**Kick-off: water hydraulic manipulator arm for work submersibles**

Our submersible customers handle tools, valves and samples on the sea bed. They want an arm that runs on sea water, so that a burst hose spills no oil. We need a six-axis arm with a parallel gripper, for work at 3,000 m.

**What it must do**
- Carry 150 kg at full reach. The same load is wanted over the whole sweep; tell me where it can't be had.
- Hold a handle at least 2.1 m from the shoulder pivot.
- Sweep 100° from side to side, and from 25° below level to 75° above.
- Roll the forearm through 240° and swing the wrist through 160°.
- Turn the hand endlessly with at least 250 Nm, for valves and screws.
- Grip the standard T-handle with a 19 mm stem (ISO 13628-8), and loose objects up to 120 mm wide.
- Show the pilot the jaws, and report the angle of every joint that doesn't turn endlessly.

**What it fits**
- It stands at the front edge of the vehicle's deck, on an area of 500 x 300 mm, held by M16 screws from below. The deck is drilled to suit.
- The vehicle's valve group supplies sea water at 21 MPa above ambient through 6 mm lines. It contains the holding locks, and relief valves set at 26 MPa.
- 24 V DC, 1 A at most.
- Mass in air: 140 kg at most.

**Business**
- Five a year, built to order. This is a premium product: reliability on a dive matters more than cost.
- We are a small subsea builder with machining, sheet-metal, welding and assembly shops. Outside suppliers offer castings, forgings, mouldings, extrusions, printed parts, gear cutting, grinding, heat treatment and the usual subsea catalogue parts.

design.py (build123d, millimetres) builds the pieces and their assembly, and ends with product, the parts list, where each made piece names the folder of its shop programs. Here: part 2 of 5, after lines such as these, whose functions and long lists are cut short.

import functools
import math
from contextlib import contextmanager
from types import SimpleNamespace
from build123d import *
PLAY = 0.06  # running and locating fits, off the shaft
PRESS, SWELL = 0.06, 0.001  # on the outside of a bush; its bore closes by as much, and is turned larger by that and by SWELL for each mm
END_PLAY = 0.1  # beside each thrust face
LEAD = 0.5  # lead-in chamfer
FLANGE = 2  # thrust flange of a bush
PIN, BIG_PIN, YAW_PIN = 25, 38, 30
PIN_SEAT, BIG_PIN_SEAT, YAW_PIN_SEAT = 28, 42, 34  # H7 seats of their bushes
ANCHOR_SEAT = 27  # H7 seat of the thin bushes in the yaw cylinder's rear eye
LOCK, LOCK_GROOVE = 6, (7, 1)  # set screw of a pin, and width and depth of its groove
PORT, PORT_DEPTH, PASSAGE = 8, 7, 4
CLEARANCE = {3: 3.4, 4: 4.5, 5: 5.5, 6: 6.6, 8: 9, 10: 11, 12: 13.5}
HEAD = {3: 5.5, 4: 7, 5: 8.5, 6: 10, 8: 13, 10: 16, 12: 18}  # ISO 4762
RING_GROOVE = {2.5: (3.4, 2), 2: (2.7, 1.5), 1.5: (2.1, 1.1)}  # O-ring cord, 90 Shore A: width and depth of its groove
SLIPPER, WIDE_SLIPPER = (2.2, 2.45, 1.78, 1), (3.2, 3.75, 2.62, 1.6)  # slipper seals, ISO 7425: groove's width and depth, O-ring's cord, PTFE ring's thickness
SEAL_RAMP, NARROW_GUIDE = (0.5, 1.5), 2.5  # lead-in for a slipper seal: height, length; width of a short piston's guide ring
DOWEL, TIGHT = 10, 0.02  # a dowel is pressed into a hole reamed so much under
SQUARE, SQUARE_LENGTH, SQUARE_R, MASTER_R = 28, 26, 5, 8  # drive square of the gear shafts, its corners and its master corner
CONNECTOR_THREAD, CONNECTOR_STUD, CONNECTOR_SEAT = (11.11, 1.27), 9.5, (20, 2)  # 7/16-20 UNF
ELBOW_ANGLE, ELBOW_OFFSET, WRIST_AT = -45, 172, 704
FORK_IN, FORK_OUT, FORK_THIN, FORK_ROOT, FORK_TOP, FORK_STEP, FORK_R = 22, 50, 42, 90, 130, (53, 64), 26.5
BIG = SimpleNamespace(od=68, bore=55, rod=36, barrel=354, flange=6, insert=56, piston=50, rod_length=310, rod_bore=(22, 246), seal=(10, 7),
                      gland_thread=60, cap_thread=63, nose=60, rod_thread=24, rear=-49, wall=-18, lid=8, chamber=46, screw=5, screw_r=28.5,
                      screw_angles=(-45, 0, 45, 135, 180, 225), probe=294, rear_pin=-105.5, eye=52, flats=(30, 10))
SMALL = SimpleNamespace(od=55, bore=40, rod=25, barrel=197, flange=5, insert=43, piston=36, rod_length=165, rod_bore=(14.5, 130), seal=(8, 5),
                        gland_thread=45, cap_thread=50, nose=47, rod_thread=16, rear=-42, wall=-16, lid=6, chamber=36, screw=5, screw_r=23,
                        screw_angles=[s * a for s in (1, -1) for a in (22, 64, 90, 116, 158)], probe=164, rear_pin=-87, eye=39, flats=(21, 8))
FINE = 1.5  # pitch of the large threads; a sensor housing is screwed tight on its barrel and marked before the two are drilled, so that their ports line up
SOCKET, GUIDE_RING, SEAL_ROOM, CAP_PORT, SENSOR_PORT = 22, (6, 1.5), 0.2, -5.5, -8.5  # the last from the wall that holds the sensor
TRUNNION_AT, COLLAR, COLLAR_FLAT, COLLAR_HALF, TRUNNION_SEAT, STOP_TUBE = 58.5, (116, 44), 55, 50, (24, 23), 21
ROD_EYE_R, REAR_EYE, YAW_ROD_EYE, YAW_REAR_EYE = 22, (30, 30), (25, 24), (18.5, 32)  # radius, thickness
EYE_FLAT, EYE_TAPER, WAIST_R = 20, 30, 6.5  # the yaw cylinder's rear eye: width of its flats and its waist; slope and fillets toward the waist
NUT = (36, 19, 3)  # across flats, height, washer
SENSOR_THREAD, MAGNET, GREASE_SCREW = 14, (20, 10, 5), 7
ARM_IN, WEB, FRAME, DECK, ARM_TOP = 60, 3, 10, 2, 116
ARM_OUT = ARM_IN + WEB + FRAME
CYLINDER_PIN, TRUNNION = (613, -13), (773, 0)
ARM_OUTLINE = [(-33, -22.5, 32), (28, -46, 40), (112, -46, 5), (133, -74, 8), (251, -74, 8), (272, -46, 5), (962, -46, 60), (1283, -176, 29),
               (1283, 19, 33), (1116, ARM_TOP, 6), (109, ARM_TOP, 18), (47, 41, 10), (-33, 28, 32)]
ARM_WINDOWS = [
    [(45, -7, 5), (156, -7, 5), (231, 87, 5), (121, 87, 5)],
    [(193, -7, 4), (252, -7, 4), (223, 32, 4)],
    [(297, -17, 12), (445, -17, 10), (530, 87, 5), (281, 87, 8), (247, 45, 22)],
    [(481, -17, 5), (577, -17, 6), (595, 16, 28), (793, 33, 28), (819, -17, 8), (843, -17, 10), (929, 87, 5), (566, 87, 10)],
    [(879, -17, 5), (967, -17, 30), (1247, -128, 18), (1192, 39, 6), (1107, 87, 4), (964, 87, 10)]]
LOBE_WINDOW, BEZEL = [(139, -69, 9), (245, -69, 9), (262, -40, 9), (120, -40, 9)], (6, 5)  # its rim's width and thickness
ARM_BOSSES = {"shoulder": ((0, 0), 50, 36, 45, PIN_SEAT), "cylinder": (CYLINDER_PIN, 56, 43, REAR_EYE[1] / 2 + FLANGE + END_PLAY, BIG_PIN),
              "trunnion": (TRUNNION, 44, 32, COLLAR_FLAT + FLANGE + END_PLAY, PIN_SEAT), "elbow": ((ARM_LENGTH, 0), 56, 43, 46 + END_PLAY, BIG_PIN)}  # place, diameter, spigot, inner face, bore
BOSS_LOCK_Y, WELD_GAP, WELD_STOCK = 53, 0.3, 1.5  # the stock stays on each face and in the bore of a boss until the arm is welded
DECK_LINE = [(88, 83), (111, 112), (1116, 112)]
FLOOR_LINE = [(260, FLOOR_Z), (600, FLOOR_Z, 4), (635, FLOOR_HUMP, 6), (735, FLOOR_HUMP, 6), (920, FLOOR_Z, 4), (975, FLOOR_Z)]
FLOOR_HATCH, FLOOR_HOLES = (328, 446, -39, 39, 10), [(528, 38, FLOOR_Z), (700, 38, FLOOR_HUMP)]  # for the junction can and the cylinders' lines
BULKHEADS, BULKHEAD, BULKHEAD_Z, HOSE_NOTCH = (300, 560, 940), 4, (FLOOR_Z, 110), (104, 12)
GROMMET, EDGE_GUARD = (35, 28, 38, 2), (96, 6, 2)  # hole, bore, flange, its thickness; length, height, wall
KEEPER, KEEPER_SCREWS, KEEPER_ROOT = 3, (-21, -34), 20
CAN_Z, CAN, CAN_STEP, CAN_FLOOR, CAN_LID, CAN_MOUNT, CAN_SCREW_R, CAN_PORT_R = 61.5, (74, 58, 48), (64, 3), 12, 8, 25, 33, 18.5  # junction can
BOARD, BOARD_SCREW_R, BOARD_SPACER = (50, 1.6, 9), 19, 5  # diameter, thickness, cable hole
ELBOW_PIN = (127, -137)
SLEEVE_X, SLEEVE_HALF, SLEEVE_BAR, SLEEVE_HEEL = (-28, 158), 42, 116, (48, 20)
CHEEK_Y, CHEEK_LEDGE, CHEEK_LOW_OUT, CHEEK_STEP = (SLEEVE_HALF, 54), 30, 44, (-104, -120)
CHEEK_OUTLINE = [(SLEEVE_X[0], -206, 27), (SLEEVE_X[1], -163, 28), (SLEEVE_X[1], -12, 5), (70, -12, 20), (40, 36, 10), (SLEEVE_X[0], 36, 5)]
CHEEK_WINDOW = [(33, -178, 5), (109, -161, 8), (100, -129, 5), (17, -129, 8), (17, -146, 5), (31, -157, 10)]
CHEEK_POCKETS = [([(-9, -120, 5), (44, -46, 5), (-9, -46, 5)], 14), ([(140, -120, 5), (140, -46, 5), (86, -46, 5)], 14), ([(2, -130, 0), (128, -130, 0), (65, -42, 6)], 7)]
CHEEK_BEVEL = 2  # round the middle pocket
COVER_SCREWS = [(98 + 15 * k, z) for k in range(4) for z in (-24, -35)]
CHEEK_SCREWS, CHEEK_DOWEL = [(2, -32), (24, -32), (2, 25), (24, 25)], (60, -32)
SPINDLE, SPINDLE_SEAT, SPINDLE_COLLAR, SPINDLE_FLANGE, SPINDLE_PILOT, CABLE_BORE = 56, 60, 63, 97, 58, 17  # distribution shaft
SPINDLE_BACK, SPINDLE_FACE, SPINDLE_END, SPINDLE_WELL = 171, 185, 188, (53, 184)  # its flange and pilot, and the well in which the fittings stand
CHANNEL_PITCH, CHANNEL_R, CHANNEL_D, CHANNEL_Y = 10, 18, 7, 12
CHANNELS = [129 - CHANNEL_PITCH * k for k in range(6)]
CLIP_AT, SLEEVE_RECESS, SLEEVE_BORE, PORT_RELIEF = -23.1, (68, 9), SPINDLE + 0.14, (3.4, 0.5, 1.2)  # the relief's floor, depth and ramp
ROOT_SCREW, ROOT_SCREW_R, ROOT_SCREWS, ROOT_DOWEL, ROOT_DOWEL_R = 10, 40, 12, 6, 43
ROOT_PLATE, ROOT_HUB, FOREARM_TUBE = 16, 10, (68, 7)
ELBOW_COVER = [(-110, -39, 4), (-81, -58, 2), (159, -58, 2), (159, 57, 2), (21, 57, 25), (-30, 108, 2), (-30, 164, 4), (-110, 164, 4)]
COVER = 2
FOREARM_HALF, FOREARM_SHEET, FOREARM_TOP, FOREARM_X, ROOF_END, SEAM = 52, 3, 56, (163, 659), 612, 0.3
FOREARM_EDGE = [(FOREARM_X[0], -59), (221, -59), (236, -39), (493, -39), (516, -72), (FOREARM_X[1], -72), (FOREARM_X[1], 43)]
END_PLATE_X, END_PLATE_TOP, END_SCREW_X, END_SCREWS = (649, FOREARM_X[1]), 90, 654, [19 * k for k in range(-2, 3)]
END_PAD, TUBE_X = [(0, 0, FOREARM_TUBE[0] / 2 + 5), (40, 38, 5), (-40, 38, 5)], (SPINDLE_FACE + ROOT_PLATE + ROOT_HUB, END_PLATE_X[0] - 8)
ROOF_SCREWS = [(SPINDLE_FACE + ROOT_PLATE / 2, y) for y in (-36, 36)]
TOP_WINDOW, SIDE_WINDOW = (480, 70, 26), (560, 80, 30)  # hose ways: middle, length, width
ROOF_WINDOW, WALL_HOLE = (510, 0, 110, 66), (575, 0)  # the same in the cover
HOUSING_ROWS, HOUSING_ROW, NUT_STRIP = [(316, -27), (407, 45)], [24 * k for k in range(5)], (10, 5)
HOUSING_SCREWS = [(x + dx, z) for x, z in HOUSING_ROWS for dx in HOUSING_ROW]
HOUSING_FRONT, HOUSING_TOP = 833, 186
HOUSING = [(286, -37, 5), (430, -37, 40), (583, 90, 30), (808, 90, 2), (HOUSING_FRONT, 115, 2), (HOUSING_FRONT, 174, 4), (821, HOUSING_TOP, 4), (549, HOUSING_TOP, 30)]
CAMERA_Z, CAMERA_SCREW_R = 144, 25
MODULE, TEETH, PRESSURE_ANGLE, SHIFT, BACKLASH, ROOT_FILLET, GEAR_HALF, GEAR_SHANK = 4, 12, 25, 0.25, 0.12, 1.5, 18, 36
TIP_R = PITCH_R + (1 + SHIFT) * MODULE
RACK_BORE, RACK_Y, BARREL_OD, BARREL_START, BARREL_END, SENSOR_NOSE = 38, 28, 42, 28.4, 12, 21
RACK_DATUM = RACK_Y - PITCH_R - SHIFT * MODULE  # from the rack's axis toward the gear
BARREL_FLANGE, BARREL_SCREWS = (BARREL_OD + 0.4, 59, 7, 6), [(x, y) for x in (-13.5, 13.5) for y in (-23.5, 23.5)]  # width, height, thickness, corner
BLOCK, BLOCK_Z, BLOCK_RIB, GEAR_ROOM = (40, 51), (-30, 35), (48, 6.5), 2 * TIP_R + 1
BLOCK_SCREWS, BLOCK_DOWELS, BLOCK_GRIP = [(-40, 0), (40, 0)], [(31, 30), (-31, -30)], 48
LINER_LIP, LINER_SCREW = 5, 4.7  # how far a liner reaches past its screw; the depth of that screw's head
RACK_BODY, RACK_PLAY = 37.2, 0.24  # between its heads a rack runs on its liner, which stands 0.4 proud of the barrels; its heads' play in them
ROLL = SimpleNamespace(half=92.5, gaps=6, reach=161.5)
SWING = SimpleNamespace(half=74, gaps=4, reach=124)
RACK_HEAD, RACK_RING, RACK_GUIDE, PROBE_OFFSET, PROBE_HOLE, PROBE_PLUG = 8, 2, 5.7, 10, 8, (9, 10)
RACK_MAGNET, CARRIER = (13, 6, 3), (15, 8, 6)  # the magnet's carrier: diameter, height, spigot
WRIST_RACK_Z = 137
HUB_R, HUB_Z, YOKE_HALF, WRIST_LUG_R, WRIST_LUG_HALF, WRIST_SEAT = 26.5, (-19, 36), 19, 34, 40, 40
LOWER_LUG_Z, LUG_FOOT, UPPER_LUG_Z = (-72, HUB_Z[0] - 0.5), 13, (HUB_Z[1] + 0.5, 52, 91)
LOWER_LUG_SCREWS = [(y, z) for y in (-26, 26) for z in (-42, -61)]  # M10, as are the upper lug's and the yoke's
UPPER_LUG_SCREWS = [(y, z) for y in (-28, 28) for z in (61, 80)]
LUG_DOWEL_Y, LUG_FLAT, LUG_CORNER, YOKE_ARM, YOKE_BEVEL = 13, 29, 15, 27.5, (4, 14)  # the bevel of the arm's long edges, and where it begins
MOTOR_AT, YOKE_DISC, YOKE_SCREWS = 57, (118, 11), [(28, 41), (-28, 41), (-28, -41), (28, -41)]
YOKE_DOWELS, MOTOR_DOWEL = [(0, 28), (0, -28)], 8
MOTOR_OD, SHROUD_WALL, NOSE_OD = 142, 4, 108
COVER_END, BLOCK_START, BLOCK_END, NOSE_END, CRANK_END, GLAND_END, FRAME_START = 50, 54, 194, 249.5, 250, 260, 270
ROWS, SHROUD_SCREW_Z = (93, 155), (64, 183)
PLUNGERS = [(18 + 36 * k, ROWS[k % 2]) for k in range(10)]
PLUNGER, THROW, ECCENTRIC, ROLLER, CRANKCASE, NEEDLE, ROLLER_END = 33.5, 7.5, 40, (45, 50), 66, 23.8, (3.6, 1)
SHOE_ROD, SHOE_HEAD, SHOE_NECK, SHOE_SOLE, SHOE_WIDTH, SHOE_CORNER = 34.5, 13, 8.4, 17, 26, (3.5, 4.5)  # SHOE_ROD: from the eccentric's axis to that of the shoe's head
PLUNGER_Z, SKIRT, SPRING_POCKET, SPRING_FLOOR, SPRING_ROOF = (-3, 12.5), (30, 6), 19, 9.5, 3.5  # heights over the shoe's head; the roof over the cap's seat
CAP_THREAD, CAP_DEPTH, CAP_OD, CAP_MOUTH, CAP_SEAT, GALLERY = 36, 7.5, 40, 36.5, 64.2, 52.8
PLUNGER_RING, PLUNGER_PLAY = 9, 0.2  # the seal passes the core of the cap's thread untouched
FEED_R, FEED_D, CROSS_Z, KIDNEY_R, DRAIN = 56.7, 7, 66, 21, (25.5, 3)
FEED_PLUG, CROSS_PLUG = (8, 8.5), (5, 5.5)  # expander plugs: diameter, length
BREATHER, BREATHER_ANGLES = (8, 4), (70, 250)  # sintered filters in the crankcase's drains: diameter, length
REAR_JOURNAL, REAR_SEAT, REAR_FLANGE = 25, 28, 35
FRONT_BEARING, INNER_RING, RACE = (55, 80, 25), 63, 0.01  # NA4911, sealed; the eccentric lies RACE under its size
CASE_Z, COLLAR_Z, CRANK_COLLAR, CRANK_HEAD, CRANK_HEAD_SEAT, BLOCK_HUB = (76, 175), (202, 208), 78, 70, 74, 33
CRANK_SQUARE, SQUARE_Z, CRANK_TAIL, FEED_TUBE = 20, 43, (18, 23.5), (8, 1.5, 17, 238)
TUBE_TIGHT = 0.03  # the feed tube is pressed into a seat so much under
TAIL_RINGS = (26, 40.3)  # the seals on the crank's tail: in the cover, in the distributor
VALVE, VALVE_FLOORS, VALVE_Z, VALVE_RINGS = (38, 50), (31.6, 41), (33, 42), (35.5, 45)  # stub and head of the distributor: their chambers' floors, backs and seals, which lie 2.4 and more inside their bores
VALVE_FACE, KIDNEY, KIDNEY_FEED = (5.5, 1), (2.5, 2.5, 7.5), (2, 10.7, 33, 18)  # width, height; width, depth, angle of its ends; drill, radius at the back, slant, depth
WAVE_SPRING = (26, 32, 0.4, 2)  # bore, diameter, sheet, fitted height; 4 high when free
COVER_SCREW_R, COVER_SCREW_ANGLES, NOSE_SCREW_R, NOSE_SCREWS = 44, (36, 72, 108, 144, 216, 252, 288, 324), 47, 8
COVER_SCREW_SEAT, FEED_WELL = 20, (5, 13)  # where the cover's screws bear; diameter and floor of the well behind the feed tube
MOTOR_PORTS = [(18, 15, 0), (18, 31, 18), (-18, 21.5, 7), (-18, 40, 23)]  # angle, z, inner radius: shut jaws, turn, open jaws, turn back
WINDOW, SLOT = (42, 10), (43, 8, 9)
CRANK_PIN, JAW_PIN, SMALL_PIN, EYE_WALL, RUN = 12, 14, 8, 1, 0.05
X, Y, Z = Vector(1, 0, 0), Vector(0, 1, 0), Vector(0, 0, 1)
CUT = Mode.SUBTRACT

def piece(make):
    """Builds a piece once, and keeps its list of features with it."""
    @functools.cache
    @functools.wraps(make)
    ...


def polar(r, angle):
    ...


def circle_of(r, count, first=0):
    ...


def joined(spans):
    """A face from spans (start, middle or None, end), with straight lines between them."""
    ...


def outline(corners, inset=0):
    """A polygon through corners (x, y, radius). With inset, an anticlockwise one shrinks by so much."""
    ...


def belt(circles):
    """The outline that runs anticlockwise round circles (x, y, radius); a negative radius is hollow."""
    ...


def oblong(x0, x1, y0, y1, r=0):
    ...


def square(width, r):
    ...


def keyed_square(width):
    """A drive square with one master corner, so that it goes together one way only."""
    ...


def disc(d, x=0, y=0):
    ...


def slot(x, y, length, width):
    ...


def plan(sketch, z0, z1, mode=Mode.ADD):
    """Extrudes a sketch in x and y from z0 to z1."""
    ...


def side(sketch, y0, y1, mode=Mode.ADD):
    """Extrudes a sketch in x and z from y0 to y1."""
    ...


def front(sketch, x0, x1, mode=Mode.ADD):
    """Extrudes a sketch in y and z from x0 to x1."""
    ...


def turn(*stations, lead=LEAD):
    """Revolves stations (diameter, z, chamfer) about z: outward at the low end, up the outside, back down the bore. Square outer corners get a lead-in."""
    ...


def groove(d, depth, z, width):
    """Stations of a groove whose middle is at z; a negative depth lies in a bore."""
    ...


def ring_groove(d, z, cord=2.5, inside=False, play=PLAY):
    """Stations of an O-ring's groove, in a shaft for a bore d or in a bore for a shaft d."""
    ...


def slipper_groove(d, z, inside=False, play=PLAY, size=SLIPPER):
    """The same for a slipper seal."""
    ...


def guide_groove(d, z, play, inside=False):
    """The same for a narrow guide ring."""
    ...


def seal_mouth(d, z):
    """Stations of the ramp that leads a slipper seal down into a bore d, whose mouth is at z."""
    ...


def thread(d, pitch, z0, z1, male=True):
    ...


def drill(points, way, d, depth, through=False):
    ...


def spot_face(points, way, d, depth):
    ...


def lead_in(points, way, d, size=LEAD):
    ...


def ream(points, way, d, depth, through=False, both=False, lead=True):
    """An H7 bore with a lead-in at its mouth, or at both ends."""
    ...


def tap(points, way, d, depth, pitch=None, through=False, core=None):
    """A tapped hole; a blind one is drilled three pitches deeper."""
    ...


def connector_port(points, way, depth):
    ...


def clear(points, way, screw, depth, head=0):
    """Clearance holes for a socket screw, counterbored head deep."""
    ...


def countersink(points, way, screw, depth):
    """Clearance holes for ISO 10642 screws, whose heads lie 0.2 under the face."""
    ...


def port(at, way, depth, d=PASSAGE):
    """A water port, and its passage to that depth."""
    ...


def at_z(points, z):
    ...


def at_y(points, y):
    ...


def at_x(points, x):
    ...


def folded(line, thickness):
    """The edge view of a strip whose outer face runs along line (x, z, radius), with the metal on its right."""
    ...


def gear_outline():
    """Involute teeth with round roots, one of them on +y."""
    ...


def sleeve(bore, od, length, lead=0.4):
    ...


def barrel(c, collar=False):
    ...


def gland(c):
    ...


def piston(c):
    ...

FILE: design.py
def rod(c):
    """A spanner holds it by two flats while its eye is tightened. They lie on a neck, and stop short of the gland's wiper."""
    (bore, depth), (across, length), d, top, core = c.rod_bore, c.flats, c.rod_thread, c.rod_length, c.rod_thread - FINE
    with BuildPart() as part:
        turn((0, depth), (bore, depth), *([(bore, 30, 0), (core, 30, 0)] if bore != core else []), (core, 26, 0), (d, 26, 0), (d, 7, 0), (d + 2, 7), (d + 2, 0, 0.8), (c.rod - PLAY, 0),
             (c.rod - PLAY, top - length - 2.5), (c.rod - 1, top - length - 0.5), (c.rod - 1, top), (d, top), (d, top - d - 4, 0), (core, top - d - 4, 0), (core, top - d - 9), (0, top - d - 9))
        thread(d, FINE, 7, 26, male=False)
        thread(d, FINE, top, top - d - 4, male=False)
        for s in (-1, 1):
            front(oblong(-c.rod, c.rod, top - length, top), *sorted((s * across / 2, s * c.rod)), CUT)
    return part.part


def lid_screws(c):
    return [polar(c.screw_r, a) for a in c.screw_angles]


def sensor_housing(c):
    with BuildPart() as part:
        turn((c.chamber, c.rear, 0.8), (c.od, c.rear), (c.od, SOCKET), (c.cap_thread, SOCKET), (c.cap_thread, 11.5, 0), (c.cap_thread + 0.4, 11.5, 0), (c.cap_thread + 0.4, 8, 0),
             (c.nose, 8), *ring_groove(c.nose, 4, 2, True, 0), (c.nose, 0), (SENSOR_THREAD - FINE, 0, 0), (SENSOR_THREAD - FINE, c.wall + 8, 0), (SENSOR_THREAD, c.wall + 8, 0),
             (SENSOR_THREAD, c.wall), (c.chamber, c.wall))
        thread(c.cap_thread, FINE, SOCKET, 11.5, male=False)
        thread(SENSOR_THREAD, FINE, c.wall, c.wall + 8, male=False)
        tap(at_z(lid_screws(c), c.rear), Z, c.screw, 10)
        port((c.od / 2, 0, CAP_PORT), -X, c.od / 2 - 4)
        spot_face([(c.od / 2, 0, c.wall + SENSOR_PORT)], -X, *CONNECTOR_SEAT)
        connector_port([(c.od / 2 - CONNECTOR_SEAT[1], 0, c.wall + SENSOR_PORT)], -X, (c.od - c.chamber) / 2 - CONNECTOR_SEAT[1] + 0.5)
    return part.part


def lid(c, eye=None, seat=None, way=X):
    """The sensor housing's lid, with the cylinder's rear eye (radius, thickness) on it if there is one."""
    face = c.rear - c.lid
    end = c.rear_pin - eye[0] if eye else face
    with BuildPart() as part:
        turn((0, end), (c.od, end, 0 if eye else LEAD), (c.od, c.rear, 0), (c.chamber - PLAY, c.rear), *ring_groove(c.chamber, c.rear + 3.5, 2), (c.chamber - PLAY, c.rear + 7), (0, c.rear + 7))
        if eye:
            r, half = eye[0], eye[1] / 2
            plan(square(100, 0), end, face, CUT)
            if c is SMALL:  # an eight-sided eye on a waist; the key for the lid's screws passes beside its flats
                waist = EYE_FLAT / 2
                taper = (r - waist) / math.tan(math.radians(EYE_TAPER))
                flank = [(waist, end, 0), (r, c.rear_pin - waist, 0), (r, c.rear_pin + waist, 0), (waist, c.rear_pin + waist + taper, WAIST_R), (waist, face, WAIST_R), (r, face, 0), (r, face + 1, 0)]
                side(outline(flank + [(-x, z, corner) for x, z, corner in flank[::-1]]), -half, half)
            else:
                front(belt([(0, c.rear_pin, r), (r, face, 0), (-r, face, 0)]), -half, half)
            ream([Vector(0, 0, c.rear_pin) + way * half], -way, seat, 2 * half, both=True)
        clear(at_z(lid_screws(c), face), Z, c.screw, c.lid)
    return part.part


@piece
def make_yaw_barrel():
    return barrel(SMALL)


@piece
def make_yaw_gland():
    return gland(SMALL)


@piece
def make_yaw_piston():
    return piston(SMALL)


@piece
def make_yaw_rod():
    return rod(SMALL)


@piece
def make_yaw_sensor_housing():
    return sensor_housing(SMALL)


@piece
def make_yaw_rear_eye():
    return lid(SMALL, YAW_REAR_EYE, ANCHOR_SEAT, Y)


@piece
def make_yaw_rod_eye():
    (r, thick), d, at = YAW_ROD_EYE, SMALL.rod_thread, SMALL.eye
    with BuildPart() as part:
        turn((0, -18), (d, -18, 1), (d, -3, 0), (d - 2.2, -3), (d - 2.2, 0), (58, 0, 0), (58, at + r, 0), (0, at + r))
        thread(d, FINE, -18, -3)
        plan(square(100, 0), 0, 100, CUT)
        side(belt([(thick / 2, 0, 0), (thick / 2 + 7, at - 26, -7), (0, at, r), (-thick / 2 - 7, at - 26, -7), (-thick / 2, 0, 0)]), -thick / 2, thick / 2)
        ream([(0, thick / 2, at)], -Y, PIN_SEAT, thick, both=True)
        drill([(0, 0, -18)], Z, PASSAGE, 18 + at - PIN_SEAT / 2, True)  # the way of the grease to the bushes
        tap([(0, -thick / 2, GREASE_SCREW)], Y, 5, thick / 2)
    return part.part


@piece
def make_shoulder_barrel():
    return barrel(BIG)


@piece
def make_elbow_barrel():
    return barrel(BIG, collar=True)


@piece
def make_gland():
    return gland(BIG)


@piece
def make_piston():
    return piston(BIG)


@piece
def make_rod():
    return rod(BIG)


@piece
def make_stop_tube():
    return sleeve(BIG.rod - PLAY - PRESS, BIG.bore - 6, STOP_TUBE)


@piece
def make_sensor_housing():
    return sensor_housing(BIG)


@piece
def make_rear_eye():
    return lid(BIG, REAR_EYE, BIG_PIN_SEAT)


@piece
def make_sensor_lid():
    return lid(BIG)

@piece
def make_rod_eye():
    d, at, half, neck = BIG.rod_thread, BIG.eye, FORK_IN - FLANGE - END_PLAY, NUT[1] + NUT[2] + 4
    with BuildPart() as part:
        turn((0, -24), (d, -24, 1), (d, neck - 3, 0), (d - 2.2, neck - 3), (d - 2.2, neck), (62, neck, 0), (62, at + ROD_EYE_R, 0), (0, at + ROD_EYE_R))
        thread(d, FINE, -24, neck - 3)
        plan(square(100, 0), neck, 100, CUT)
        front(belt([(0, at, ROD_EYE_R), (-18, neck, 0), (18, neck, 0)]), -half, half)
        ream([(half, 0, at)], -X, PIN_SEAT, 2 * half, both=True)
    return part.part


# ================================================================ Upper arm: two trusses on webs, welded to a deck and a floor as a closed box
def arm_holes(thickness):
    for at, _, spigot, _, _ in ARM_BOSSES.values():
        side(disc(spigot + WELD_GAP, *at), 0, thickness, CUT)


def keeper_screws():
    return [(TRUNNION[0] + x, TRUNNION[1]) for x in KEEPER_SCREWS]


@piece
def make_arm_truss():
    with BuildPart() as part:
        side(outline(ARM_OUTLINE), 0, FRAME)
        for window in ARM_WINDOWS + [LOBE_WINDOW]:
            side(outline(window), 0, FRAME, CUT)
        arm_holes(FRAME)
        tap(at_y(keeper_screws(), 0), Y, 5, FRAME, through=True)
    return part.part


@piece
def make_arm_web():
    with BuildPart() as part:
        side(outline(ARM_OUTLINE, 3), 0, WEB)
        arm_holes(WEB)
    return part.part


@piece
def make_arm_bezel():
    with BuildPart() as part:
        side(outline(LOBE_WINDOW, WELD_GAP), 0, BEZEL[1])
        side(outline(LOBE_WINDOW, BEZEL[0]), 0, BEZEL[1], CUT)
    return part.part


@piece
def make_arm_deck():
    with BuildPart() as part:
        side(folded([DECK_LINE[0], (*DECK_LINE[1], 6), DECK_LINE[2]], DECK), -ARM_IN, ARM_IN)
    return part.part


@piece
def make_arm_floor():
    with BuildPart() as part:
        side(folded(FLOOR_LINE, DECK), -ARM_IN, ARM_IN)
        for opening in (oblong(*FLOOR_HATCH), *(disc(GROMMET[0], x, y) for x, y, _ in FLOOR_HOLES)):
            plan(opening, 0, ARM_TOP, CUT)
    return part.part


@piece
def make_arm_bulkhead():
    (low, high), (w, h) = BULKHEAD_Z, HOSE_NOTCH
    with BuildPart() as part:
        front(outline([(-ARM_IN, low), (ARM_IN, low), (ARM_IN, high), (w / 2, high), (w / 2, high - h, 4), (-w / 2, high - h, 4), (-w / 2, high), (-ARM_IN, high)]), 0, BULKHEAD)
        for y, d in ((0, GROMMET[0]), (-CAN_MOUNT, CLEARANCE[5]), (CAN_MOUNT, CLEARANCE[5])):
            front(disc(d, y, CAN_Z), 0, BULKHEAD, CUT)
    return part.part


def boss(name, locked=False):
    _, d, spigot, inner, bore = ARM_BOSSES[name]
    with BuildPart() as part:
        turn((bore - 2 * WELD_STOCK, inner), (d, inner), (d, ARM_IN), (spigot, ARM_IN), (spigot, ARM_OUT), (bore - 2 * WELD_STOCK, ARM_OUT), lead=0)
        ream([(0, 0, ARM_OUT)], -Z, bore, ARM_OUT - inner, both=True)  # faced, and bored in line, after welding
        if locked:
            tap([(d / 2, 0, BOSS_LOCK_Y)], -X, LOCK, (d - bore) / 2 + 0.3, through=True)
    return part.part


@piece
def make_shoulder_boss():
    return boss("shoulder")


@piece
def make_cylinder_boss():
    return boss("cylinder", True)


@piece
def make_trunnion_boss():
    return boss("trunnion")


@piece
def make_elbow_boss():
    return boss("elbow", True)


@piece
def make_junction_can():
    od, bore, length = CAN
    with BuildPart() as part:
        turn((0, 0), (CAN_STEP[0], 0), CAN_STEP, (od, CAN_STEP[1]), (od, length), (bore, length, 0.8), (bore, CAN_FLOOR), (0, CAN_FLOOR))
        connector_port([(0, 0, 0)], Z, CAN_FLOOR)
        tap(at_z(circle_of(CAN_MOUNT, 2), 0), Z, 5, 7, core=8.5)
        tap(at_z(circle_of(BOARD_SCREW_R, 2, 90), CAN_FLOOR), -Z, 3, 6.5)
        tap(at_z(circle_of(CAN_SCREW_R, 4, 0), length), -Z, 4, 10)
    return part.part


@piece
def make_junction_lid():
    od, bore, _ = CAN
    with BuildPart() as part:
        turn((0, -7), (bore - PLAY, -7), *ring_groove(bore, -3.5, 2), (bore - PLAY, 0), (od, 0, 0), (od, CAN_LID), (0, CAN_LID))
        clear(at_z(circle_of(CAN_SCREW_R, 4, 0), CAN_LID), -Z, 4, CAN_LID)
        connector_port(at_z(circle_of(CAN_PORT_R, 4, 45), CAN_LID), -Z, CAN_LID + 7)
    return part.part


@piece
def make_junction_board():
    with BuildPart() as part:
        plan(disc(BOARD[0]), 0, BOARD[1])
        plan(disc(BOARD[2]), 0, BOARD[1], CUT)
        for at in circle_of(BOARD_SCREW_R, 2, 90):
            plan(disc(3.2, *at), 0, BOARD[1], CUT)
    return part.part


# ================================================================ Swing cylinders of J4 and J5
@piece
def make_swing_block():
    """One bore right through centres both barrels of a rack and its liner. The gear's room is packed with grease."""
    (x, y), (back, face), (rib, half) = BLOCK, BLOCK_Z, BLOCK_RIB
    floor = -GEAR_HALF - FLANGE - END_PLAY
    with BuildPart() as part:
        plan(oblong(-x, x, -y, y), back, face)
        plan(oblong(-rib, rib, -half, half, 2), face - BLOCK_GRIP, face)
        plan(disc(GEAR_ROOM), floor, face, CUT)
        ream([(0, 0, floor)], -Z, YAW_PIN_SEAT, floor - back, both=True)
        ream([(x, s * RACK_Y, 0) for s in (-1, 1)], -X, BARREL_OD, 2 * x, through=True, lead=False)
        for end in (-1, 1):
            tap([(end * x, s * RACK_Y + dy, z) for s in (-1, 1) for dy, z in BARREL_SCREWS], -end * X, 6, 10.5, core=12)
        drill(at_z(BLOCK_SCREWS, face), -Z, CLEARANCE[8], BLOCK_GRIP, True)
        for s in (-1, 1):
            plan(slot(s * (x + 10), 0, HEAD[8] + 21, HEAD[8] + 1), back, face - BLOCK_GRIP, CUT)
        spot_face([(0, s * RACK_Y, back) for s in (-1, 1)], Z, HEAD[4] + 1, LINER_SCREW)
        tap([(0, s * RACK_Y, back + LINER_SCREW) for s in (-1, 1)], Z, 4, floor - back - LINER_SCREW + 0.5, through=True)
        ream(at_z(BLOCK_DOWELS, face), -Z, DOWEL + RUN, 10)
    return part.part


@piece
def make_rack_liner():
    """A half shell behind the rack, which takes the teeth's thrust, 11 kN or 6 MPa at stall; a screw's tip stands in its longer lip."""
    half, bore, od = BARREL_START - END_PLAY, RACK_BODY + 2 * TIGHT, BARREL_OD - TIGHT
    with BuildPart() as part:
        turn((bore, -half, 1.3), (od, -half), (od, half), (bore, half, 1.3))
        plan(outline([(-LINER_LIP, -od), (od, -od), (od, od), (LINER_LIP, od), (LINER_LIP, 0), (-LINER_LIP, 0)]), -half, half, CUT)
        drill([(0, od / 2, 0)], -Y, CLEARANCE[4], (od - bore) / 2, True)
    return part.part


@piece
def make_magnet_carrier():
    """It holds the sensor's magnet 5 off the steel of the rack. It bears no load, and is bonded in with the magnet's epoxy."""
    (d, height, spigot), (pocket, bore, deep), seat = CARRIER, RACK_MAGNET, PROBE_PLUG[0] - 2 * PLAY
    with BuildPart() as part:
        turn((bore, -spigot, 0), (seat, -spigot), (seat, 0), (d, 0, 0), (d, height, 0), (pocket + 0.1, height, 0), (pocket + 0.1, height - deep), (bore, height - deep, 0))
    return part.part


def rack(s):
    """Each head carries a seal and a guide ring, so that no steel touches the barrel. The probe's hole is drilled from both ends, and plugged at the one."""
    d, flat, (seat, plug) = RACK_BORE - RACK_PLAY, s.half - RACK_HEAD, PROBE_PLUG
    slope, gap = math.tan(math.radians(PRESSURE_ANGLE)), (math.pi * MODULE / 2 + BACKLASH) / 2
    root, tip = RACK_DATUM - 1.25 * MODULE, RACK_DATUM + MODULE
    with BuildPart() as part:
        turn((0, -s.half), (d, -s.half), *slipper_groove(RACK_BORE, RACK_RING - s.half, play=RACK_PLAY), *guide_groove(RACK_BORE, RACK_GUIDE - s.half, RACK_PLAY), (d, -flat, 0), (RACK_BODY, -flat),
             (RACK_BODY, flat), (d, flat, 0), *guide_groove(RACK_BORE, s.half - RACK_GUIDE, RACK_PLAY), *slipper_groove(RACK_BORE, s.half - RACK_RING, play=RACK_PLAY), (d, s.half), (0, s.half), lead=0.3)
        side(oblong(tip, 20, -flat, flat), -20, 20, CUT)
        one = outline([(root, -gap + 1.25 * MODULE * slope), (tip, -gap - MODULE * slope), (tip, gap + MODULE * slope), (root, gap - 1.25 * MODULE * slope)])
        for k in range(-s.gaps, s.gaps + 1):
            side(Pos(0, k * math.pi * MODULE) * one, -20, 20, CUT)
        for end, depth in ((1, CARRIER[2] + 1), (-1, RACK_HEAD + plug)):
            drill([(-PROBE_OFFSET, 0, end * s.half)], -end * Z, PROBE_HOLE, s.half, True)
            ream([(-PROBE_OFFSET, 0, end * s.half)], -end * Z, seat, depth)
    return part.part


def rack_port(s):
    return s.reach - BARREL_END + 5.5


def rack_barrel(s, nose=0):
    """Centred by its pilot and clocked by its four screws. With a nose it takes the sensor, whose first 25 don't read."""
    seat, floor, end, (w, h, thick, r) = BLOCK[0], s.reach - BARREL_END, s.reach + nose, BARREL_FLANGE
    blank = math.ceil(math.hypot(w - 2 * r, h - 2 * r) + 2 * r)
    with BuildPart() as part:
        turn((RACK_BORE, BARREL_START, 0.8), (BARREL_OD - TIGHT, BARREL_START), (BARREL_OD - TIGHT, seat), (blank, seat, 0), (blank, seat + thick, 0), (BARREL_OD, seat + thick), (BARREL_OD, end, 1),
             (0, end), (0, floor + 4.5), (16, floor + 4.5), (16, floor, 0), (RACK_BORE, floor))
        plan(disc(blank + 2) - oblong(-w / 2, w / 2, -h / 2, h / 2, r), seat, seat + thick, CUT)
        clear(at_z(BARREL_SCREWS, seat), Z, 6, thick)
        tap([(-PROBE_OFFSET, 0, end)], -Z, 10, BARREL_END, 1, through=not nose, core=end - floor)
        if nose:
            spot_face([(-PROBE_OFFSET, 0, floor)], Z, CARRIER[0] + 1, CARRIER[1] + 0.5)
        port((0, BARREL_OD / 2, rack_port(s)), -Y, BARREL_OD / 2 - 5, 6)
    return part.part


def gear_shaft(square_at, end):
    """Journal, teeth, shank and drive square with a cone to lead it in, and beyond it to end a second journal, or else a cable bore right through."""
    back, top, tip, d = BLOCK_Z[0] + 1, square_at + SQUARE_LENGTH, 2 * TIP_R, GEAR_SHANK - PLAY
    bore = 0 if end else CABLE_BORE
    with BuildPart() as part:
        turn((bore, back), (YAW_PIN - PLAY, back), (YAW_PIN - PLAY, -GEAR_HALF), (tip, -GEAR_HALF, 1), (tip, GEAR_HALF, 1), (d, GEAR_HALF), (d, top - 2.5), (SQUARE - 2, top),
             *([(PIN - PLAY, top), (PIN - PLAY, end, 1), (0, end)] if end else [(bore, top)]))
        plan(disc(tip + 2) - gear_outline(), -GEAR_HALF, GEAR_HALF, CUT)
        plan(disc(tip) - keyed_square(SQUARE - PLAY), square_at, top, CUT)
    return part.part


@piece
def make_roll_rack():
    return rack(ROLL)


@piece
def make_wrist_rack():
    return rack(SWING)


@piece
def make_roll_barrel():
    return rack_barrel(ROLL)


@piece
def make_wrist_barrel():
    return rack_barrel(SWING)


@piece
def make_roll_sensor_barrel():
    return rack_barrel(ROLL, SENSOR_NOSE)


@piece
def make_wrist_sensor_barrel():
    return rack_barrel(SWING, SENSOR_NOSE)


@piece
def make_roll_gear():
    return gear_shaft(BLOCK_Z[1] + 0.4, None)


@piece
def make_wrist_gear():
    return gear_shaft(WRIST_RACK_Z - HUB_Z[1] - END_PLAY, WRIST_RACK_Z - HUB_Z[0] + 18)


# ================================================================ Elbow and forearm
def channel_side(k):
    return (-1, 1)[k % 2] * CHANNEL_Y


@piece
def make_roll_sleeve():
    """Along z, with x down and y to the far side. Each port opens into a ring channel between two of the seven seals."""
    (rear, nose), (recess, deep), h = SLEEVE_X, SLEEVE_RECESS, SLEEVE_HALF
    grooves = [*(groove(SLEEVE_BORE, -2, z, PASSAGE - 0.5) for z in CHANNELS), *(slipper_groove(SPINDLE, z, True, SLEEVE_BORE - SPINDLE, WIDE_SLIPPER) for z in spindle_rings())]
    with BuildPart() as part:
        turn((recess, rear), (SLEEVE_BAR, rear, 0), (SLEEVE_BAR, nose, 0), (SPINDLE_SEAT, nose), (SPINDLE_SEAT, nose - 20.5), (SLEEVE_BORE, nose - 20.5, 0.3),
             *(s for g in sorted(grooves, key=lambda g: -g[0][1]) for s in g), (SLEEVE_BORE, rear + deep + 20.5), (SPINDLE_SEAT, rear + deep + 20.5), (SPINDLE_SEAT, rear + deep), (recess, rear + deep))
        heel, step = SLEEVE_HEEL[0], rear + SLEEVE_HEEL[1]
        side(outline([(-heel, rear), (heel, rear), (heel, step), (h, step), (h, nose), (-36, nose), (-36, step), (-heel, step)]), -h, h, Mode.INTERSECT)
        tap(at_z(BLOCK_SCREWS, rear), Z, 8, 14)
        ream(at_z(BLOCK_DOWELS, rear), Z, DOWEL - TIGHT, 9)
        for s in (-1, 1):
            on_side = lambda points: [(-z, s * h, x) for x, z in points]
            tap(on_side(COVER_SCREWS), -s * Y, 6, 12.5)
            tap(on_side(CHEEK_SCREWS), -s * Y, 8, 15, core=17.5)
            ream(on_side([CHEEK_DOWEL]), -s * Y, DOWEL - TIGHT, 10)
        for k, z in enumerate(CHANNELS):
            port((h, channel_side(k), z), -X, h - 23, PASSAGE - 0.8)
    return part.part


@piece
def make_distribution_shaft():
    """Hardened and ground for the sleeve's seals. Each cross hole opens into a ramped relief, so that no seal meets its edge.
    At the relief valve's 26 MPa the elbow puts 6.8 kN m on the flange: 28 kN on its worst screw, whose proof load is 34.8."""
    d, rear, collar, (floor, depth, ramp) = SPINDLE - PLAY, SLEEVE_X[0] + 0.5, SLEEVE_X[1] + FLANGE + END_PLAY, PORT_RELIEF
    relief = [(d, -floor / 2 - ramp), (d - 2 * depth, -floor / 2), (d - 2 * depth, floor / 2), (d, floor / 2 + ramp)]
    with BuildPart() as part:
        turn((CABLE_BORE, rear), (d - 2 * SEAL_RAMP[0], rear), (d, rear + SEAL_RAMP[1]), *groove(d, 1.5, CLIP_AT + 1, 2.15), *((size, z + dz) for z in CHANNELS[::-1] for size, dz in relief),
             (d, collar), (SPINDLE_COLLAR, collar, 0.3), (SPINDLE_COLLAR, SPINDLE_BACK), (SPINDLE_FLANGE, SPINDLE_BACK), (SPINDLE_FLANGE, SPINDLE_FACE),
             (SPINDLE_PILOT - PLAY, SPINDLE_FACE), (SPINDLE_PILOT - PLAY, SPINDLE_END), (SPINDLE_WELL[0], SPINDLE_END), SPINDLE_WELL, (CABLE_BORE, SPINDLE_WELL[1]))
        plan(keyed_square(SQUARE), rear, rear + SQUARE_LENGTH + 1, CUT)
        clear(at_z(circle_of(ROOT_SCREW_R, ROOT_SCREWS, 15), SPINDLE_FACE), -Z, ROOT_SCREW, SPINDLE_FACE - SPINDLE_BACK)
        ream(at_z(circle_of(ROOT_DOWEL_R, 2), SPINDLE_FACE), -Z, ROOT_DOWEL - TIGHT, SPINDLE_FACE - SPINDLE_BACK, through=True)
        for (x, y), z in zip(circle_of(CHANNEL_R, 6), CHANNELS):
            port((x, y, SPINDLE_WELL[1]), -Z, SPINDLE_WELL[1] - z + 1.8, CHANNEL_D)
            drill([Vector(x, y, 0) * (d / 2 / CHANNEL_R) + Z * z], -Vector(x, y, 0), floor - 0.2, d / 2 - CHANNEL_R)
    return part.part


def spindle_rings():
    return [CHANNELS[0] + CHANNEL_PITCH * (0.5 - k) for k in range(7)]


def cheek_rim(s):
    """The mouth of a cheek's middle pocket."""
    return Plane.XZ.offset(-s * CHEEK_Y[1]) * outline(CHEEK_POCKETS[2][0])


def cheek(s):
    """The elbow's side on the far (1) or near (-1) side."""
    ys = lambda a, b: sorted((s * a, s * b))
    rear, nose, out = SLEEVE_X[0] - 1, SLEEVE_X[1] + 1, CHEEK_Y[1]
    with BuildPart() as part:
        side(outline(CHEEK_OUTLINE), *ys(FORK_IN, out))
        side(oblong(rear, nose, CHEEK_STEP[0], 60), *ys(0, CHEEK_LEDGE), CUT)
        side(oblong(rear, nose, -SLEEVE_HALF - 0.2, 60), *ys(0, CHEEK_Y[0]), CUT)
        side(oblong(rear - 20, SLEEVE_X[0] + SLEEVE_HEEL[1] + 8, -SLEEVE_HEEL[0] - 1, 0, 6.5), *ys(0, CHEEK_Y[0]), CUT)
        side(oblong(rear, nose, -220, CHEEK_STEP[1]), *ys(CHEEK_LOW_OUT, 60), CUT)
        side(outline(CHEEK_WINDOW), *ys(0, 60), CUT)
        for pocket, depth in CHEEK_POCKETS:
            side(outline(pocket), *ys(out - depth, 60), CUT)
        chamfer([edge for edge in part.edges() if cheek_rim(s).distance_to(edge @ 0.5) < 1e-4], CHEEK_BEVEL)
        ream(at_y([(0, -ELBOW_OFFSET)], s * CHEEK_LOW_OUT), -s * Y, BIG_PIN_SEAT, CHEEK_LOW_OUT - FORK_IN, both=True)
        ream(at_y([ELBOW_PIN], s * CHEEK_LOW_OUT), -s * Y, PIN, CHEEK_LOW_OUT - FORK_IN, both=True)
        ream(at_y([CHEEK_DOWEL], s * out), -s * Y, DOWEL + RUN, out - CHEEK_Y[0], both=True)
        clear(at_y(COVER_SCREWS, s * out), -s * Y, 6, out - CHEEK_Y[0])
        countersink(at_y(CHEEK_SCREWS, s * out), -s * Y, 8, out - CHEEK_Y[0])
        if s > 0:
            tap([(SLEEVE_X[1], CHEEK_LOW_OUT - 11, ELBOW_PIN[1])], -X, LOCK, SLEEVE_X[1] - ELBOW_PIN[0] - PIN / 2 + 0.5, through=True)
    return part.part


@piece
def make_far_cheek():
    return cheek(1)


@piece
def make_near_cheek():
    return cheek(-1)


def cover_side(corners, screws, d):
    with BuildPart() as part:
        side(outline(corners), 0, COVER)
        for at in screws:
            side(disc(CLEARANCE[d], *at), 0, COVER, CUT)
    return part.part


@piece
def make_elbow_cover_side():
    return cover_side(ELBOW_COVER, COVER_SCREWS, 6)


@piece
def make_elbow_cover_back():
    with BuildPart() as part:
        side(folded([(ELBOW_COVER[0][0], ELBOW_COVER[0][1] + 2), *ELBOW_COVER[:2:-1]][:-1] + [(ELBOW_COVER[3][0] - 2, ELBOW_COVER[3][1])], COVER), -CHEEK_Y[1], CHEEK_Y[1])
    return part.part


@piece
def make_root_plate():
    """Its hub keeps the tube's seam off the threads. Face, pilot and holes are cut after welding."""
    half, (d, wall) = FOREARM_HALF - FOREARM_SHEET - 0.2, FOREARM_TUBE
    with BuildPart() as part:
        front(oblong(-half, half, -54, FOREARM_TOP - FOREARM_SHEET, 6), SPINDLE_FACE, SPINDLE_FACE + ROOT_PLATE)
        front(disc(d), SPINDLE_FACE + ROOT_PLATE, TUBE_X[0])
        front(disc(d - 2 * wall), SPINDLE_FACE, TUBE_X[0], CUT)
        front(disc(SPINDLE_PILOT), SPINDLE_FACE, SPINDLE_END + 1, CUT)
        lead_in([(SPINDLE_FACE, 0, 0)], X, SPINDLE_PILOT)
        tap(at_x(circle_of(ROOT_SCREW_R, ROOT_SCREWS, 15), SPINDLE_FACE), X, ROOT_SCREW, ROOT_PLATE, through=True)
        ream(at_x(circle_of(ROOT_DOWEL_R, 2, 90), SPINDLE_FACE), X, ROOT_DOWEL + RUN, ROOT_PLATE, through=True)
        tap(at_z(ROOF_SCREWS, FOREARM_TOP - FOREARM_SHEET), -Z, 5, 9)
    return part.part


@piece
def make_forearm_tube():
    d, wall = FOREARM_TUBE
    with BuildPart() as part:
        front(disc(d) - disc(d - 2 * wall), *TUBE_X)
        plan(slot(TOP_WINDOW[0], 0, *TOP_WINDOW[1:]), 0, d, CUT)
        side(slot(SIDE_WINDOW[0], 0, *SIDE_WINDOW[1:]), 0, d, CUT)
    return part.part


@piece
def make_end_plate():
    """The lugs' face and their dowel holes are cut after welding, in one set-up."""
    half, low, w = FOREARM_HALF - FOREARM_SHEET, LOWER_LUG_Z[0], WRIST_LUG_HALF
    with BuildPart() as part:
        front(outline([(-half, low, 3), (half, low, 3), (half, 44, 3), (w, 55, 9), (w, END_PLATE_TOP, 3), (-w, END_PLATE_TOP, 3), (-w, 55, 9), (-half, 44, 3)]), *END_PLATE_X)
        front(belt(END_PAD), TUBE_X[1], END_PLATE_X[0])
        clear(at_x(LOWER_LUG_SCREWS + UPPER_LUG_SCREWS, END_PLATE_X[0]), X, 10, END_PLATE_X[1] - END_PLATE_X[0])
        ream(at_x(lug_dowels(LOWER_LUG_SCREWS) + lug_dowels(UPPER_LUG_SCREWS), END_PLATE_X[1]), -X, DOWEL + TIGHT, END_PLATE_X[1] - END_PLATE_X[0], through=True)
        for s in (-1, 1):
            tap([(END_SCREW_X, s * half, z) for z in END_SCREWS], -s * Y, 5, 9)
    return part.part


def lug_dowels(screws):
    """Two to each lug, between its rows of screws, so that the bushes of J5 line up."""
    return [(s * LUG_DOWEL_Y, sum(z for _, z in screws) / len(screws)) for s in (-1, 1)]

def forearm_cover(s):
    """The far (1) or the near (-1) half; they meet along the roof's middle."""
    t, h, top = FOREARM_SHEET, FOREARM_HALF, FOREARM_TOP
    with BuildPart() as part:
        front(folded([(s * SEAM, top), (s * h, top, 2 * t), (s * h, -74)][::s], t), *FOREARM_X)
        side(outline([*FOREARM_EDGE, (ROOF_END + 8, top - 2 * t - 1), (ROOF_END, top - 2 * t - 1), (ROOF_END, 70), (FOREARM_X[0], 70)]), -60, 60, Mode.INTERSECT)
        plan(slot(*ROOF_WINDOW), 0, 70, CUT)
        if s > 0:
            side(disc(GROMMET[0], *WALL_HOLE), 0, 60, CUT)
        clear([(x, y, top) for x, y in ROOF_SCREWS if y * s > 0], -Z, 5, t)
        clear([(END_SCREW_X, s * h, z) for z in END_SCREWS] + at_y(HOUSING_SCREWS, s * h), -s * Y, 5, t)
    return part.part


@piece
def make_far_cover():
    return forearm_cover(1)


@piece
def make_near_cover():
    return forearm_cover(-1)


@piece
def make_nut_strip():
    width, thick = NUT_STRIP
    with BuildPart() as part:
        side(oblong(-7, HOUSING_ROW[-1] + 7, -width / 2, width / 2, 2), 0, thick)
        tap([(x, 0, 0) for x in HOUSING_ROW], Y, 5, thick, through=True)
    return part.part


@piece
def make_camera_housing_side():
    return cover_side(HOUSING, HOUSING_SCREWS, 5)


def camera_screws():
    return [(y, CAMERA_Z + z) for y, z in circle_of(CAMERA_SCREW_R, 4, 45)]


@piece
def make_camera_housing_roof():
    (x0, z0, _), (x1, z1, _) = HOUSING[0], HOUSING[-1]
    foot = FOREARM_TOP + 2
    with BuildPart() as part:
        side(folded([(x0 + (x1 - x0) * (foot - z0) / (z1 - z0), foot), *HOUSING[:4:-1], (HOUSING_FRONT, HOUSING[4][1] + 1)], COVER), -FOREARM_HALF, FOREARM_HALF)
        drill([(HOUSING_FRONT, 0, CAMERA_Z)], -X, 14, COVER, True)
        clear(at_x(camera_screws(), HOUSING_FRONT), -X, 4, COVER)
    return part.part


# ================================================================ Wrist
def on_wrist(points):
    """Points of the swing block, as they lie at J5."""
    return [(-x, y) for x, y in points]


@piece
def make_upper_lug():
    (low, step, high), back, r, w = UPPER_LUG_Z, END_PLATE_X[1] - WRIST_AT, WRIST_LUG_R, WRIST_LUG_HALF
    top = WRIST_RACK_Z - BLOCK_Z[1]
    with BuildPart() as part:
        plan(disc(2 * r - 1) & oblong(-r, r, -LUG_FLAT, LUG_FLAT), low, step)
        plan(outline([(back, -w), (r, -w, LUG_CORNER), (r, w, LUG_CORNER), (back, w)]), step, high)
        plan(oblong(-BLOCK_RIB[0], BLOCK_RIB[0], -w - 4, w + 4, 2), high, top)
        ream([(0, 0, low)], Z, WRIST_SEAT, top - low, through=True, lead=False)
        spot_face([(0, 0, low)], Z, 50, FLANGE - 0.4)
        lead_in([(0, 0, low + FLANGE - 0.4)], Z, WRIST_SEAT)
        tap(at_z(on_wrist(BLOCK_SCREWS), top), -Z, 8, 15)
        ream(at_z(on_wrist(BLOCK_DOWELS), top), -Z, DOWEL - TIGHT, 9)
        tap(at_x(UPPER_LUG_SCREWS, back), X, 10, 17)
        ream(at_x(lug_dowels(UPPER_LUG_SCREWS), back), X, DOWEL - TIGHT, 10)
    return part.part


@piece
def make_lower_lug():
    (low, top), back, w = LOWER_LUG_Z, END_PLATE_X[1] - WRIST_AT, WRIST_LUG_HALF
    with BuildPart() as part:
        plan(belt([(back, -w, 0), (back + LUG_FOOT, -w, 0), (back + 25, -w - 2, -11), (0, 0, WRIST_LUG_R), (back + 25, w + 2, -11), (back + LUG_FOOT, w, 0), (back, w, 0)]), low, top)
        ream([(0, 0, top)], -Z, PIN_SEAT, top - low, through=True, lead=False)
        spot_face([(0, 0, top)], -Z, 36, FLANGE - 0.4)
        lead_in([(0, 0, top - FLANGE + 0.4)], -Z, PIN_SEAT)
        tap(at_x(LOWER_LUG_SCREWS, back), X, 10, 15, core=18)
        ream(at_x(lug_dowels(LOWER_LUG_SCREWS), back), X, DOWEL - TIGHT, 10)
    return part.part


@piece
def make_wrist_yoke():
    (low, top), (d, thick), floor, w = HUB_Z, YOKE_DISC, HUB_Z[1] - SQUARE_LENGTH - 1, YOKE_ARM
    (bevel, start), h = YOKE_BEVEL, YOKE_HALF
    with BuildPart() as part:
        plan(disc(2 * HUB_R), low, top)
        front(oblong(-w, w, -h, h), 1, MOTOR_AT)
        for y, z in ((y, z) for y in (-1, 1) for z in (-1, 1)):
            front(outline([(y * w, z * (h - bevel)), (y * w, z * h), (y * (w - bevel), z * h)]), start, MOTOR_AT, CUT)
        front(disc(d - PLAY), MOTOR_AT, MOTOR_AT + thick)
        plan(Rot(0, 0, 90) * keyed_square(SQUARE), floor, top, CUT)
        ream([(0, 0, low)], Z, PIN, floor - low, through=True)
        clear(at_x(YOKE_SCREWS, MOTOR_AT + thick), -X, 10, thick)
        ream(at_x(YOKE_DOWELS, MOTOR_AT + thick), -X, MOTOR_DOWEL + RUN, thick, through=True)
    return part.part


# ================================================================ Wrist motor
def radial(r, angle, z):
    """A point on the motor's outside, and the way in from it."""
    return (*polar(r, angle), z), -Vector(*polar(1, angle))


def cover_screws():
    return [polar(COVER_SCREW_R, a) for a in COVER_SCREW_ANGLES]


def cover_dowels():
    return circle_of(COVER_SCREW_R, 2)


@piece
def make_motor_cover():
    """Of hardened steel: the three bores in which seals turn are ground."""
    (tube, _, seat, _), (stub, head), (inner, outer), tail = FEED_TUBE, VALVE, VALVE_FLOORS, CRANK_TAIL[0]
    nest, nest_floor = WAVE_SPRING[1] + 0.4, VALVE_Z[0] - WAVE_SPRING[3]
    with BuildPart() as part:
        turn((0, YOKE_DISC[1]), (YOKE_DISC[0], YOKE_DISC[1]), (YOKE_DISC[0], 0), (MOTOR_OD, 0, 3), (MOTOR_OD, COVER_END), *seal_mouth(head, COVER_END), (head, outer), *seal_mouth(stub, outer), (stub, inner),
             (nest, inner), (nest, nest_floor), *seal_mouth(tail, nest_floor), (tail, seat + 5), (tube - TUBE_TIGHT, seat + 5, 0.3), (tube - TUBE_TIGHT, seat), (FEED_WELL[0], seat, 0), FEED_WELL, (0, FEED_WELL[1]))
        tap(at_z(YOKE_SCREWS, YOKE_DISC[1]), Z, 10, 16)
        ream(at_z(YOKE_DOWELS, YOKE_DISC[1]), Z, MOTOR_DOWEL - TIGHT, 12)
        clear(at_z(cover_screws(), YOKE_DISC[1]), Z, 6, COVER_END - YOKE_DISC[1], COVER_SCREW_SEAT - YOKE_DISC[1])
        ream(at_z(cover_dowels(), COVER_END), -Z, MOTOR_DOWEL + RUN, 9)
        for angle, z, r in MOTOR_PORTS:
            port(*radial(MOTOR_OD / 2, angle, z), MOTOR_OD / 2 - r, 5)
    return part.part


@piece
def make_port_plate():
    holes = [(KIDNEY[0], [polar(KIDNEY_R, a) for a, _ in PLUNGERS]), (CLEARANCE[6], cover_screws()), (MOTOR_DOWEL + 0.1, cover_dowels()), (DRAIN[1], [(DRAIN[0], 0)])]
    with BuildPart() as part:
        turn((BLOCK_HUB + 0.2, COVER_END), (MOTOR_OD, COVER_END), (MOTOR_OD, BLOCK_START), (BLOCK_HUB + 0.2, BLOCK_START), lead=0)
        for d, points in holes:
            drill(at_z(points, COVER_END), Z, d, BLOCK_START - COVER_END, True)
    return part.part


@piece
def make_distributor():
    """A floating face valve. One kidney is fed from behind the stub, the other from behind the head. Each of these has three times
    the area that its kidney lifts, so what is left acts 6 off the axis, and the narrow face, whose kern is 10, stays shut all round."""
    (stub, head), (back, step), tail, (land, high), (width, deep, end), (feed, feed_r, slant, reach) = VALVE, VALVE_Z, CRANK_TAIL[0], VALVE_FACE, KIDNEY, KIDNEY_FEED
    face, w, top, (rise, spread) = COVER_END, width / 2, COVER_END - high, polar(1, slant)
    with BuildPart() as part:
        turn((tail, back), (stub - PLAY, back, 0.3), *slipper_groove(stub, VALVE_RINGS[0]), (stub - PLAY, step), (head - PLAY, step, 0.3), *slipper_groove(head, VALVE_RINGS[1]), (head - PLAY, top),
             (2 * KIDNEY_R + land, top), (2 * KIDNEY_R + land, face), (2 * KIDNEY_R - land, face), (2 * KIDNEY_R - land, top), (tail, top, 0), *slipper_groove(tail, TAIL_RINGS[1], True, 0))
        plan(keyed_square(CRANK_SQUARE), SQUARE_Z, face, CUT)
        for s in (-1, 1):
            on = lambda r, a: Vector(*polar(r, s * a))
            tip = lambda a, way: on(KIDNEY_R, a) + on(w, a + way * 90)
            plan(joined([(on(KIDNEY_R + w, end), on(KIDNEY_R + w, 90), on(KIDNEY_R + w, 180 - end)), (on(KIDNEY_R + w, 180 - end), tip(180 - end, 1), on(KIDNEY_R - w, 180 - end)),
                         (on(KIDNEY_R - w, 180 - end), on(KIDNEY_R - w, 90), on(KIDNEY_R - w, end)), (on(KIDNEY_R - w, end), tip(end, -1), on(KIDNEY_R + w, end))]), face - deep, face, CUT)
        for a in (60, 120):
            aslant = Vector(*polar(spread, a), rise)
            drill([Vector(*polar(feed_r, a), back) - aslant], aslant, feed, reach + 1)
            drill([(*polar(KIDNEY_R, -a), face - deep)], -Z, feed, face - deep - step, True)
    return part.part


@piece
def make_motor_block():
    """Each cylinder is fed from the port plate through three drillings, two of them plugged."""
    od, ahead, (floor, shoulder) = MOTOR_OD - 2 * SHROUD_WALL - 0.2, FRONT_BEARING[1] - 2 * TIGHT, CASE_Z
    with BuildPart() as part:
        turn((REAR_SEAT, COVER_END), (BLOCK_HUB, COVER_END), (BLOCK_HUB, BLOCK_START), (od, BLOCK_START), (od, BLOCK_END), (ahead, BLOCK_END), (ahead, shoulder), (CRANKCASE, shoulder),
             (CRANKCASE, floor), (REAR_FLANGE + 1, floor, 0), (REAR_FLANGE + 1, floor - FLANGE), (REAR_SEAT, floor - FLANGE))
        for angle, z in PLUNGERS:
            top, way = radial(od / 2, angle, z)
            seat, gallery, cross = radial(CAP_SEAT, angle, z)[0], radial(GALLERY, angle, z)[0], radial(od / 2, angle, CROSS_Z)[0]
            spot_face([top], way, CAP_OD + 1, od / 2 - CAP_SEAT)
            spot_face([seat], way, CAP_MOUTH, RING_GROOVE[2][0] + 0.2)
            lead_in([seat], way, CAP_MOUTH, 0.3)
            tap([seat], way, CAP_THREAD, CAP_DEPTH + 2.3, FINE, core=CAP_SEAT - GALLERY)
            ream([gallery], way, PLUNGER, GALLERY - 27.5, through=True, lead=False)
            lead_in([gallery], way, PLUNGER, 0.45)
            kidney, feed = ((*polar(r, angle), BLOCK_START) for r in (KIDNEY_R, FEED_R))
            spot_face([kidney], Z, PASSAGE + 4, RING_GROOVE[2][1])
            drill([kidney], Z, PASSAGE - 0.5, CROSS_Z - BLOCK_START - 0.5)
            spot_face([cross], way, CROSS_PLUG[0], CROSS_PLUG[1] + 0.5)
            drill([cross], way, PASSAGE, od / 2 - KIDNEY_R + 2.5)
            spot_face([feed], Z, FEED_PLUG[0], FEED_PLUG[1] + 0.5)
            drill([feed], Z, FEED_D, z - 15 - BLOCK_START)
            for ring in SHROUD_SCREW_Z:
                at, inward = radial(od / 2, angle + 18, ring)
                tap([at], inward, 5, 8)
        drill([(DRAIN[0], 0, BLOCK_START)], Z, DRAIN[1], CASE_Z[0] - BLOCK_START, True)  # the valve drains to the crankcase
        for angle in BREATHER_ANGLES:
            at, inward = radial(od / 2, angle, sum(ROWS) / 2)
            spot_face([at], inward, BREATHER[0], BREATHER[1] + 1)
            drill([at], inward, PASSAGE, (od - CRANKCASE) / 2 + 0.2, True)  # the crankcase drains to the sea
        tap(at_z(cover_screws(), BLOCK_START), Z, 6, 12.5)
        ream(at_z(cover_dowels(), BLOCK_START), Z, MOTOR_DOWEL - TIGHT, 12)
        tap(at_z(circle_of(NOSE_SCREW_R, NOSE_SCREWS, 22.5), BLOCK_END), -Z, 6, 12.5)
    return part.part


@piece
def make_motor_shroud():
    r, (length, width, apart) = MOTOR_OD / 2, SLOT
    with BuildPart() as part:
        turn((MOTOR_OD - 2 * SHROUD_WALL, BLOCK_START), (MOTOR_OD, BLOCK_START), (MOTOR_OD, BLOCK_END), (MOTOR_OD - 2 * SHROUD_WALL, BLOCK_END))
        for angle, z in PLUNGERS:
            face = Plane((0, 0, 0), Z, Vector(*polar(1, angle))).offset(r - 12)
            for opening in (Pos(z, 0) * square(*WINDOW), *(slot(sum(ROWS) - z, s * apart, length, width) for s in (-1, 1))):
                extrude(face * opening, 15, face.z_dir, mode=CUT)
            for ring in SHROUD_SCREW_Z:
                at, inward = radial(r, angle + 18, ring)
                countersink([at], inward, 5, SHROUD_WALL)
        at, inward = radial(r, BREATHER_ANGLES[1], sum(ROWS) / 2)
        drill([at], inward, PASSAGE, SHROUD_WALL, True)
    return part.part


@piece
def make_plunger():
    """From the axis of its shoe's head, which slides sideways into the keyhole. Only its liner touches the bore."""
    d, (low, top), (skirt, ledge) = PLUNGER - PLUNGER_PLAY, PLUNGER_Z, SKIRT
    with BuildPart() as part:
        turn((0, low), (skirt, low), (skirt, ledge), (d, ledge, 0), *slipper_groove(PLUNGER, PLUNGER_RING, play=PLUNGER_PLAY), (d, top), (SPRING_POCKET, top), (SPRING_POCKET, SPRING_FLOOR), (0, SPRING_FLOOR))
        front(disc(SHOE_HEAD), -d, d, CUT)
    return part.part


@piece
def make_plunger_liner():
    """Pressed over the plunger's skirt, where it also shuts the keyhole."""
    return sleeve(SKIRT[0] - PRESS, PLUNGER - PLAY - PRESS, SKIRT[1] - PLUNGER_Z[0])


@piece
def make_plunger_shoe():
    """A short connecting rod whose sole lies on the roller; it leans 13 degrees at most. The plunger's liner passes over its cut corners."""
    fillet, half, end, (dx, dy) = 2.2, SHOE_SOLE / 2, SHOE_WIDTH / 2, SHOE_CORNER
    y = SHOE_NECK / 2 + fillet
    z, low = -math.sqrt((SHOE_HEAD / 2 + fillet) ** 2 - y ** 2), -SHOE_ROD / 2
    with BuildPart() as part:
        front(belt([(0, 0, (SHOE_HEAD - PLAY) / 2), (-y, z, -fillet), (-half, z - fillet, 0), (-half, low, 0), (half, low, 0), (half, z - fillet, 0), (y, z, -fillet)]), -end, end)
        front(disc(ROLLER[1], 0, -SHOE_ROD), -SHOE_WIDTH, SHOE_WIDTH, CUT)
        plan(outline([(s * a, s * b) for s in (1, -1) for a, b in ((end - dx, -half), (end, dy - half), (end, half - dy), (end - dx, half))]), low, SHOE_HEAD, Mode.INTERSECT)
    return part.part
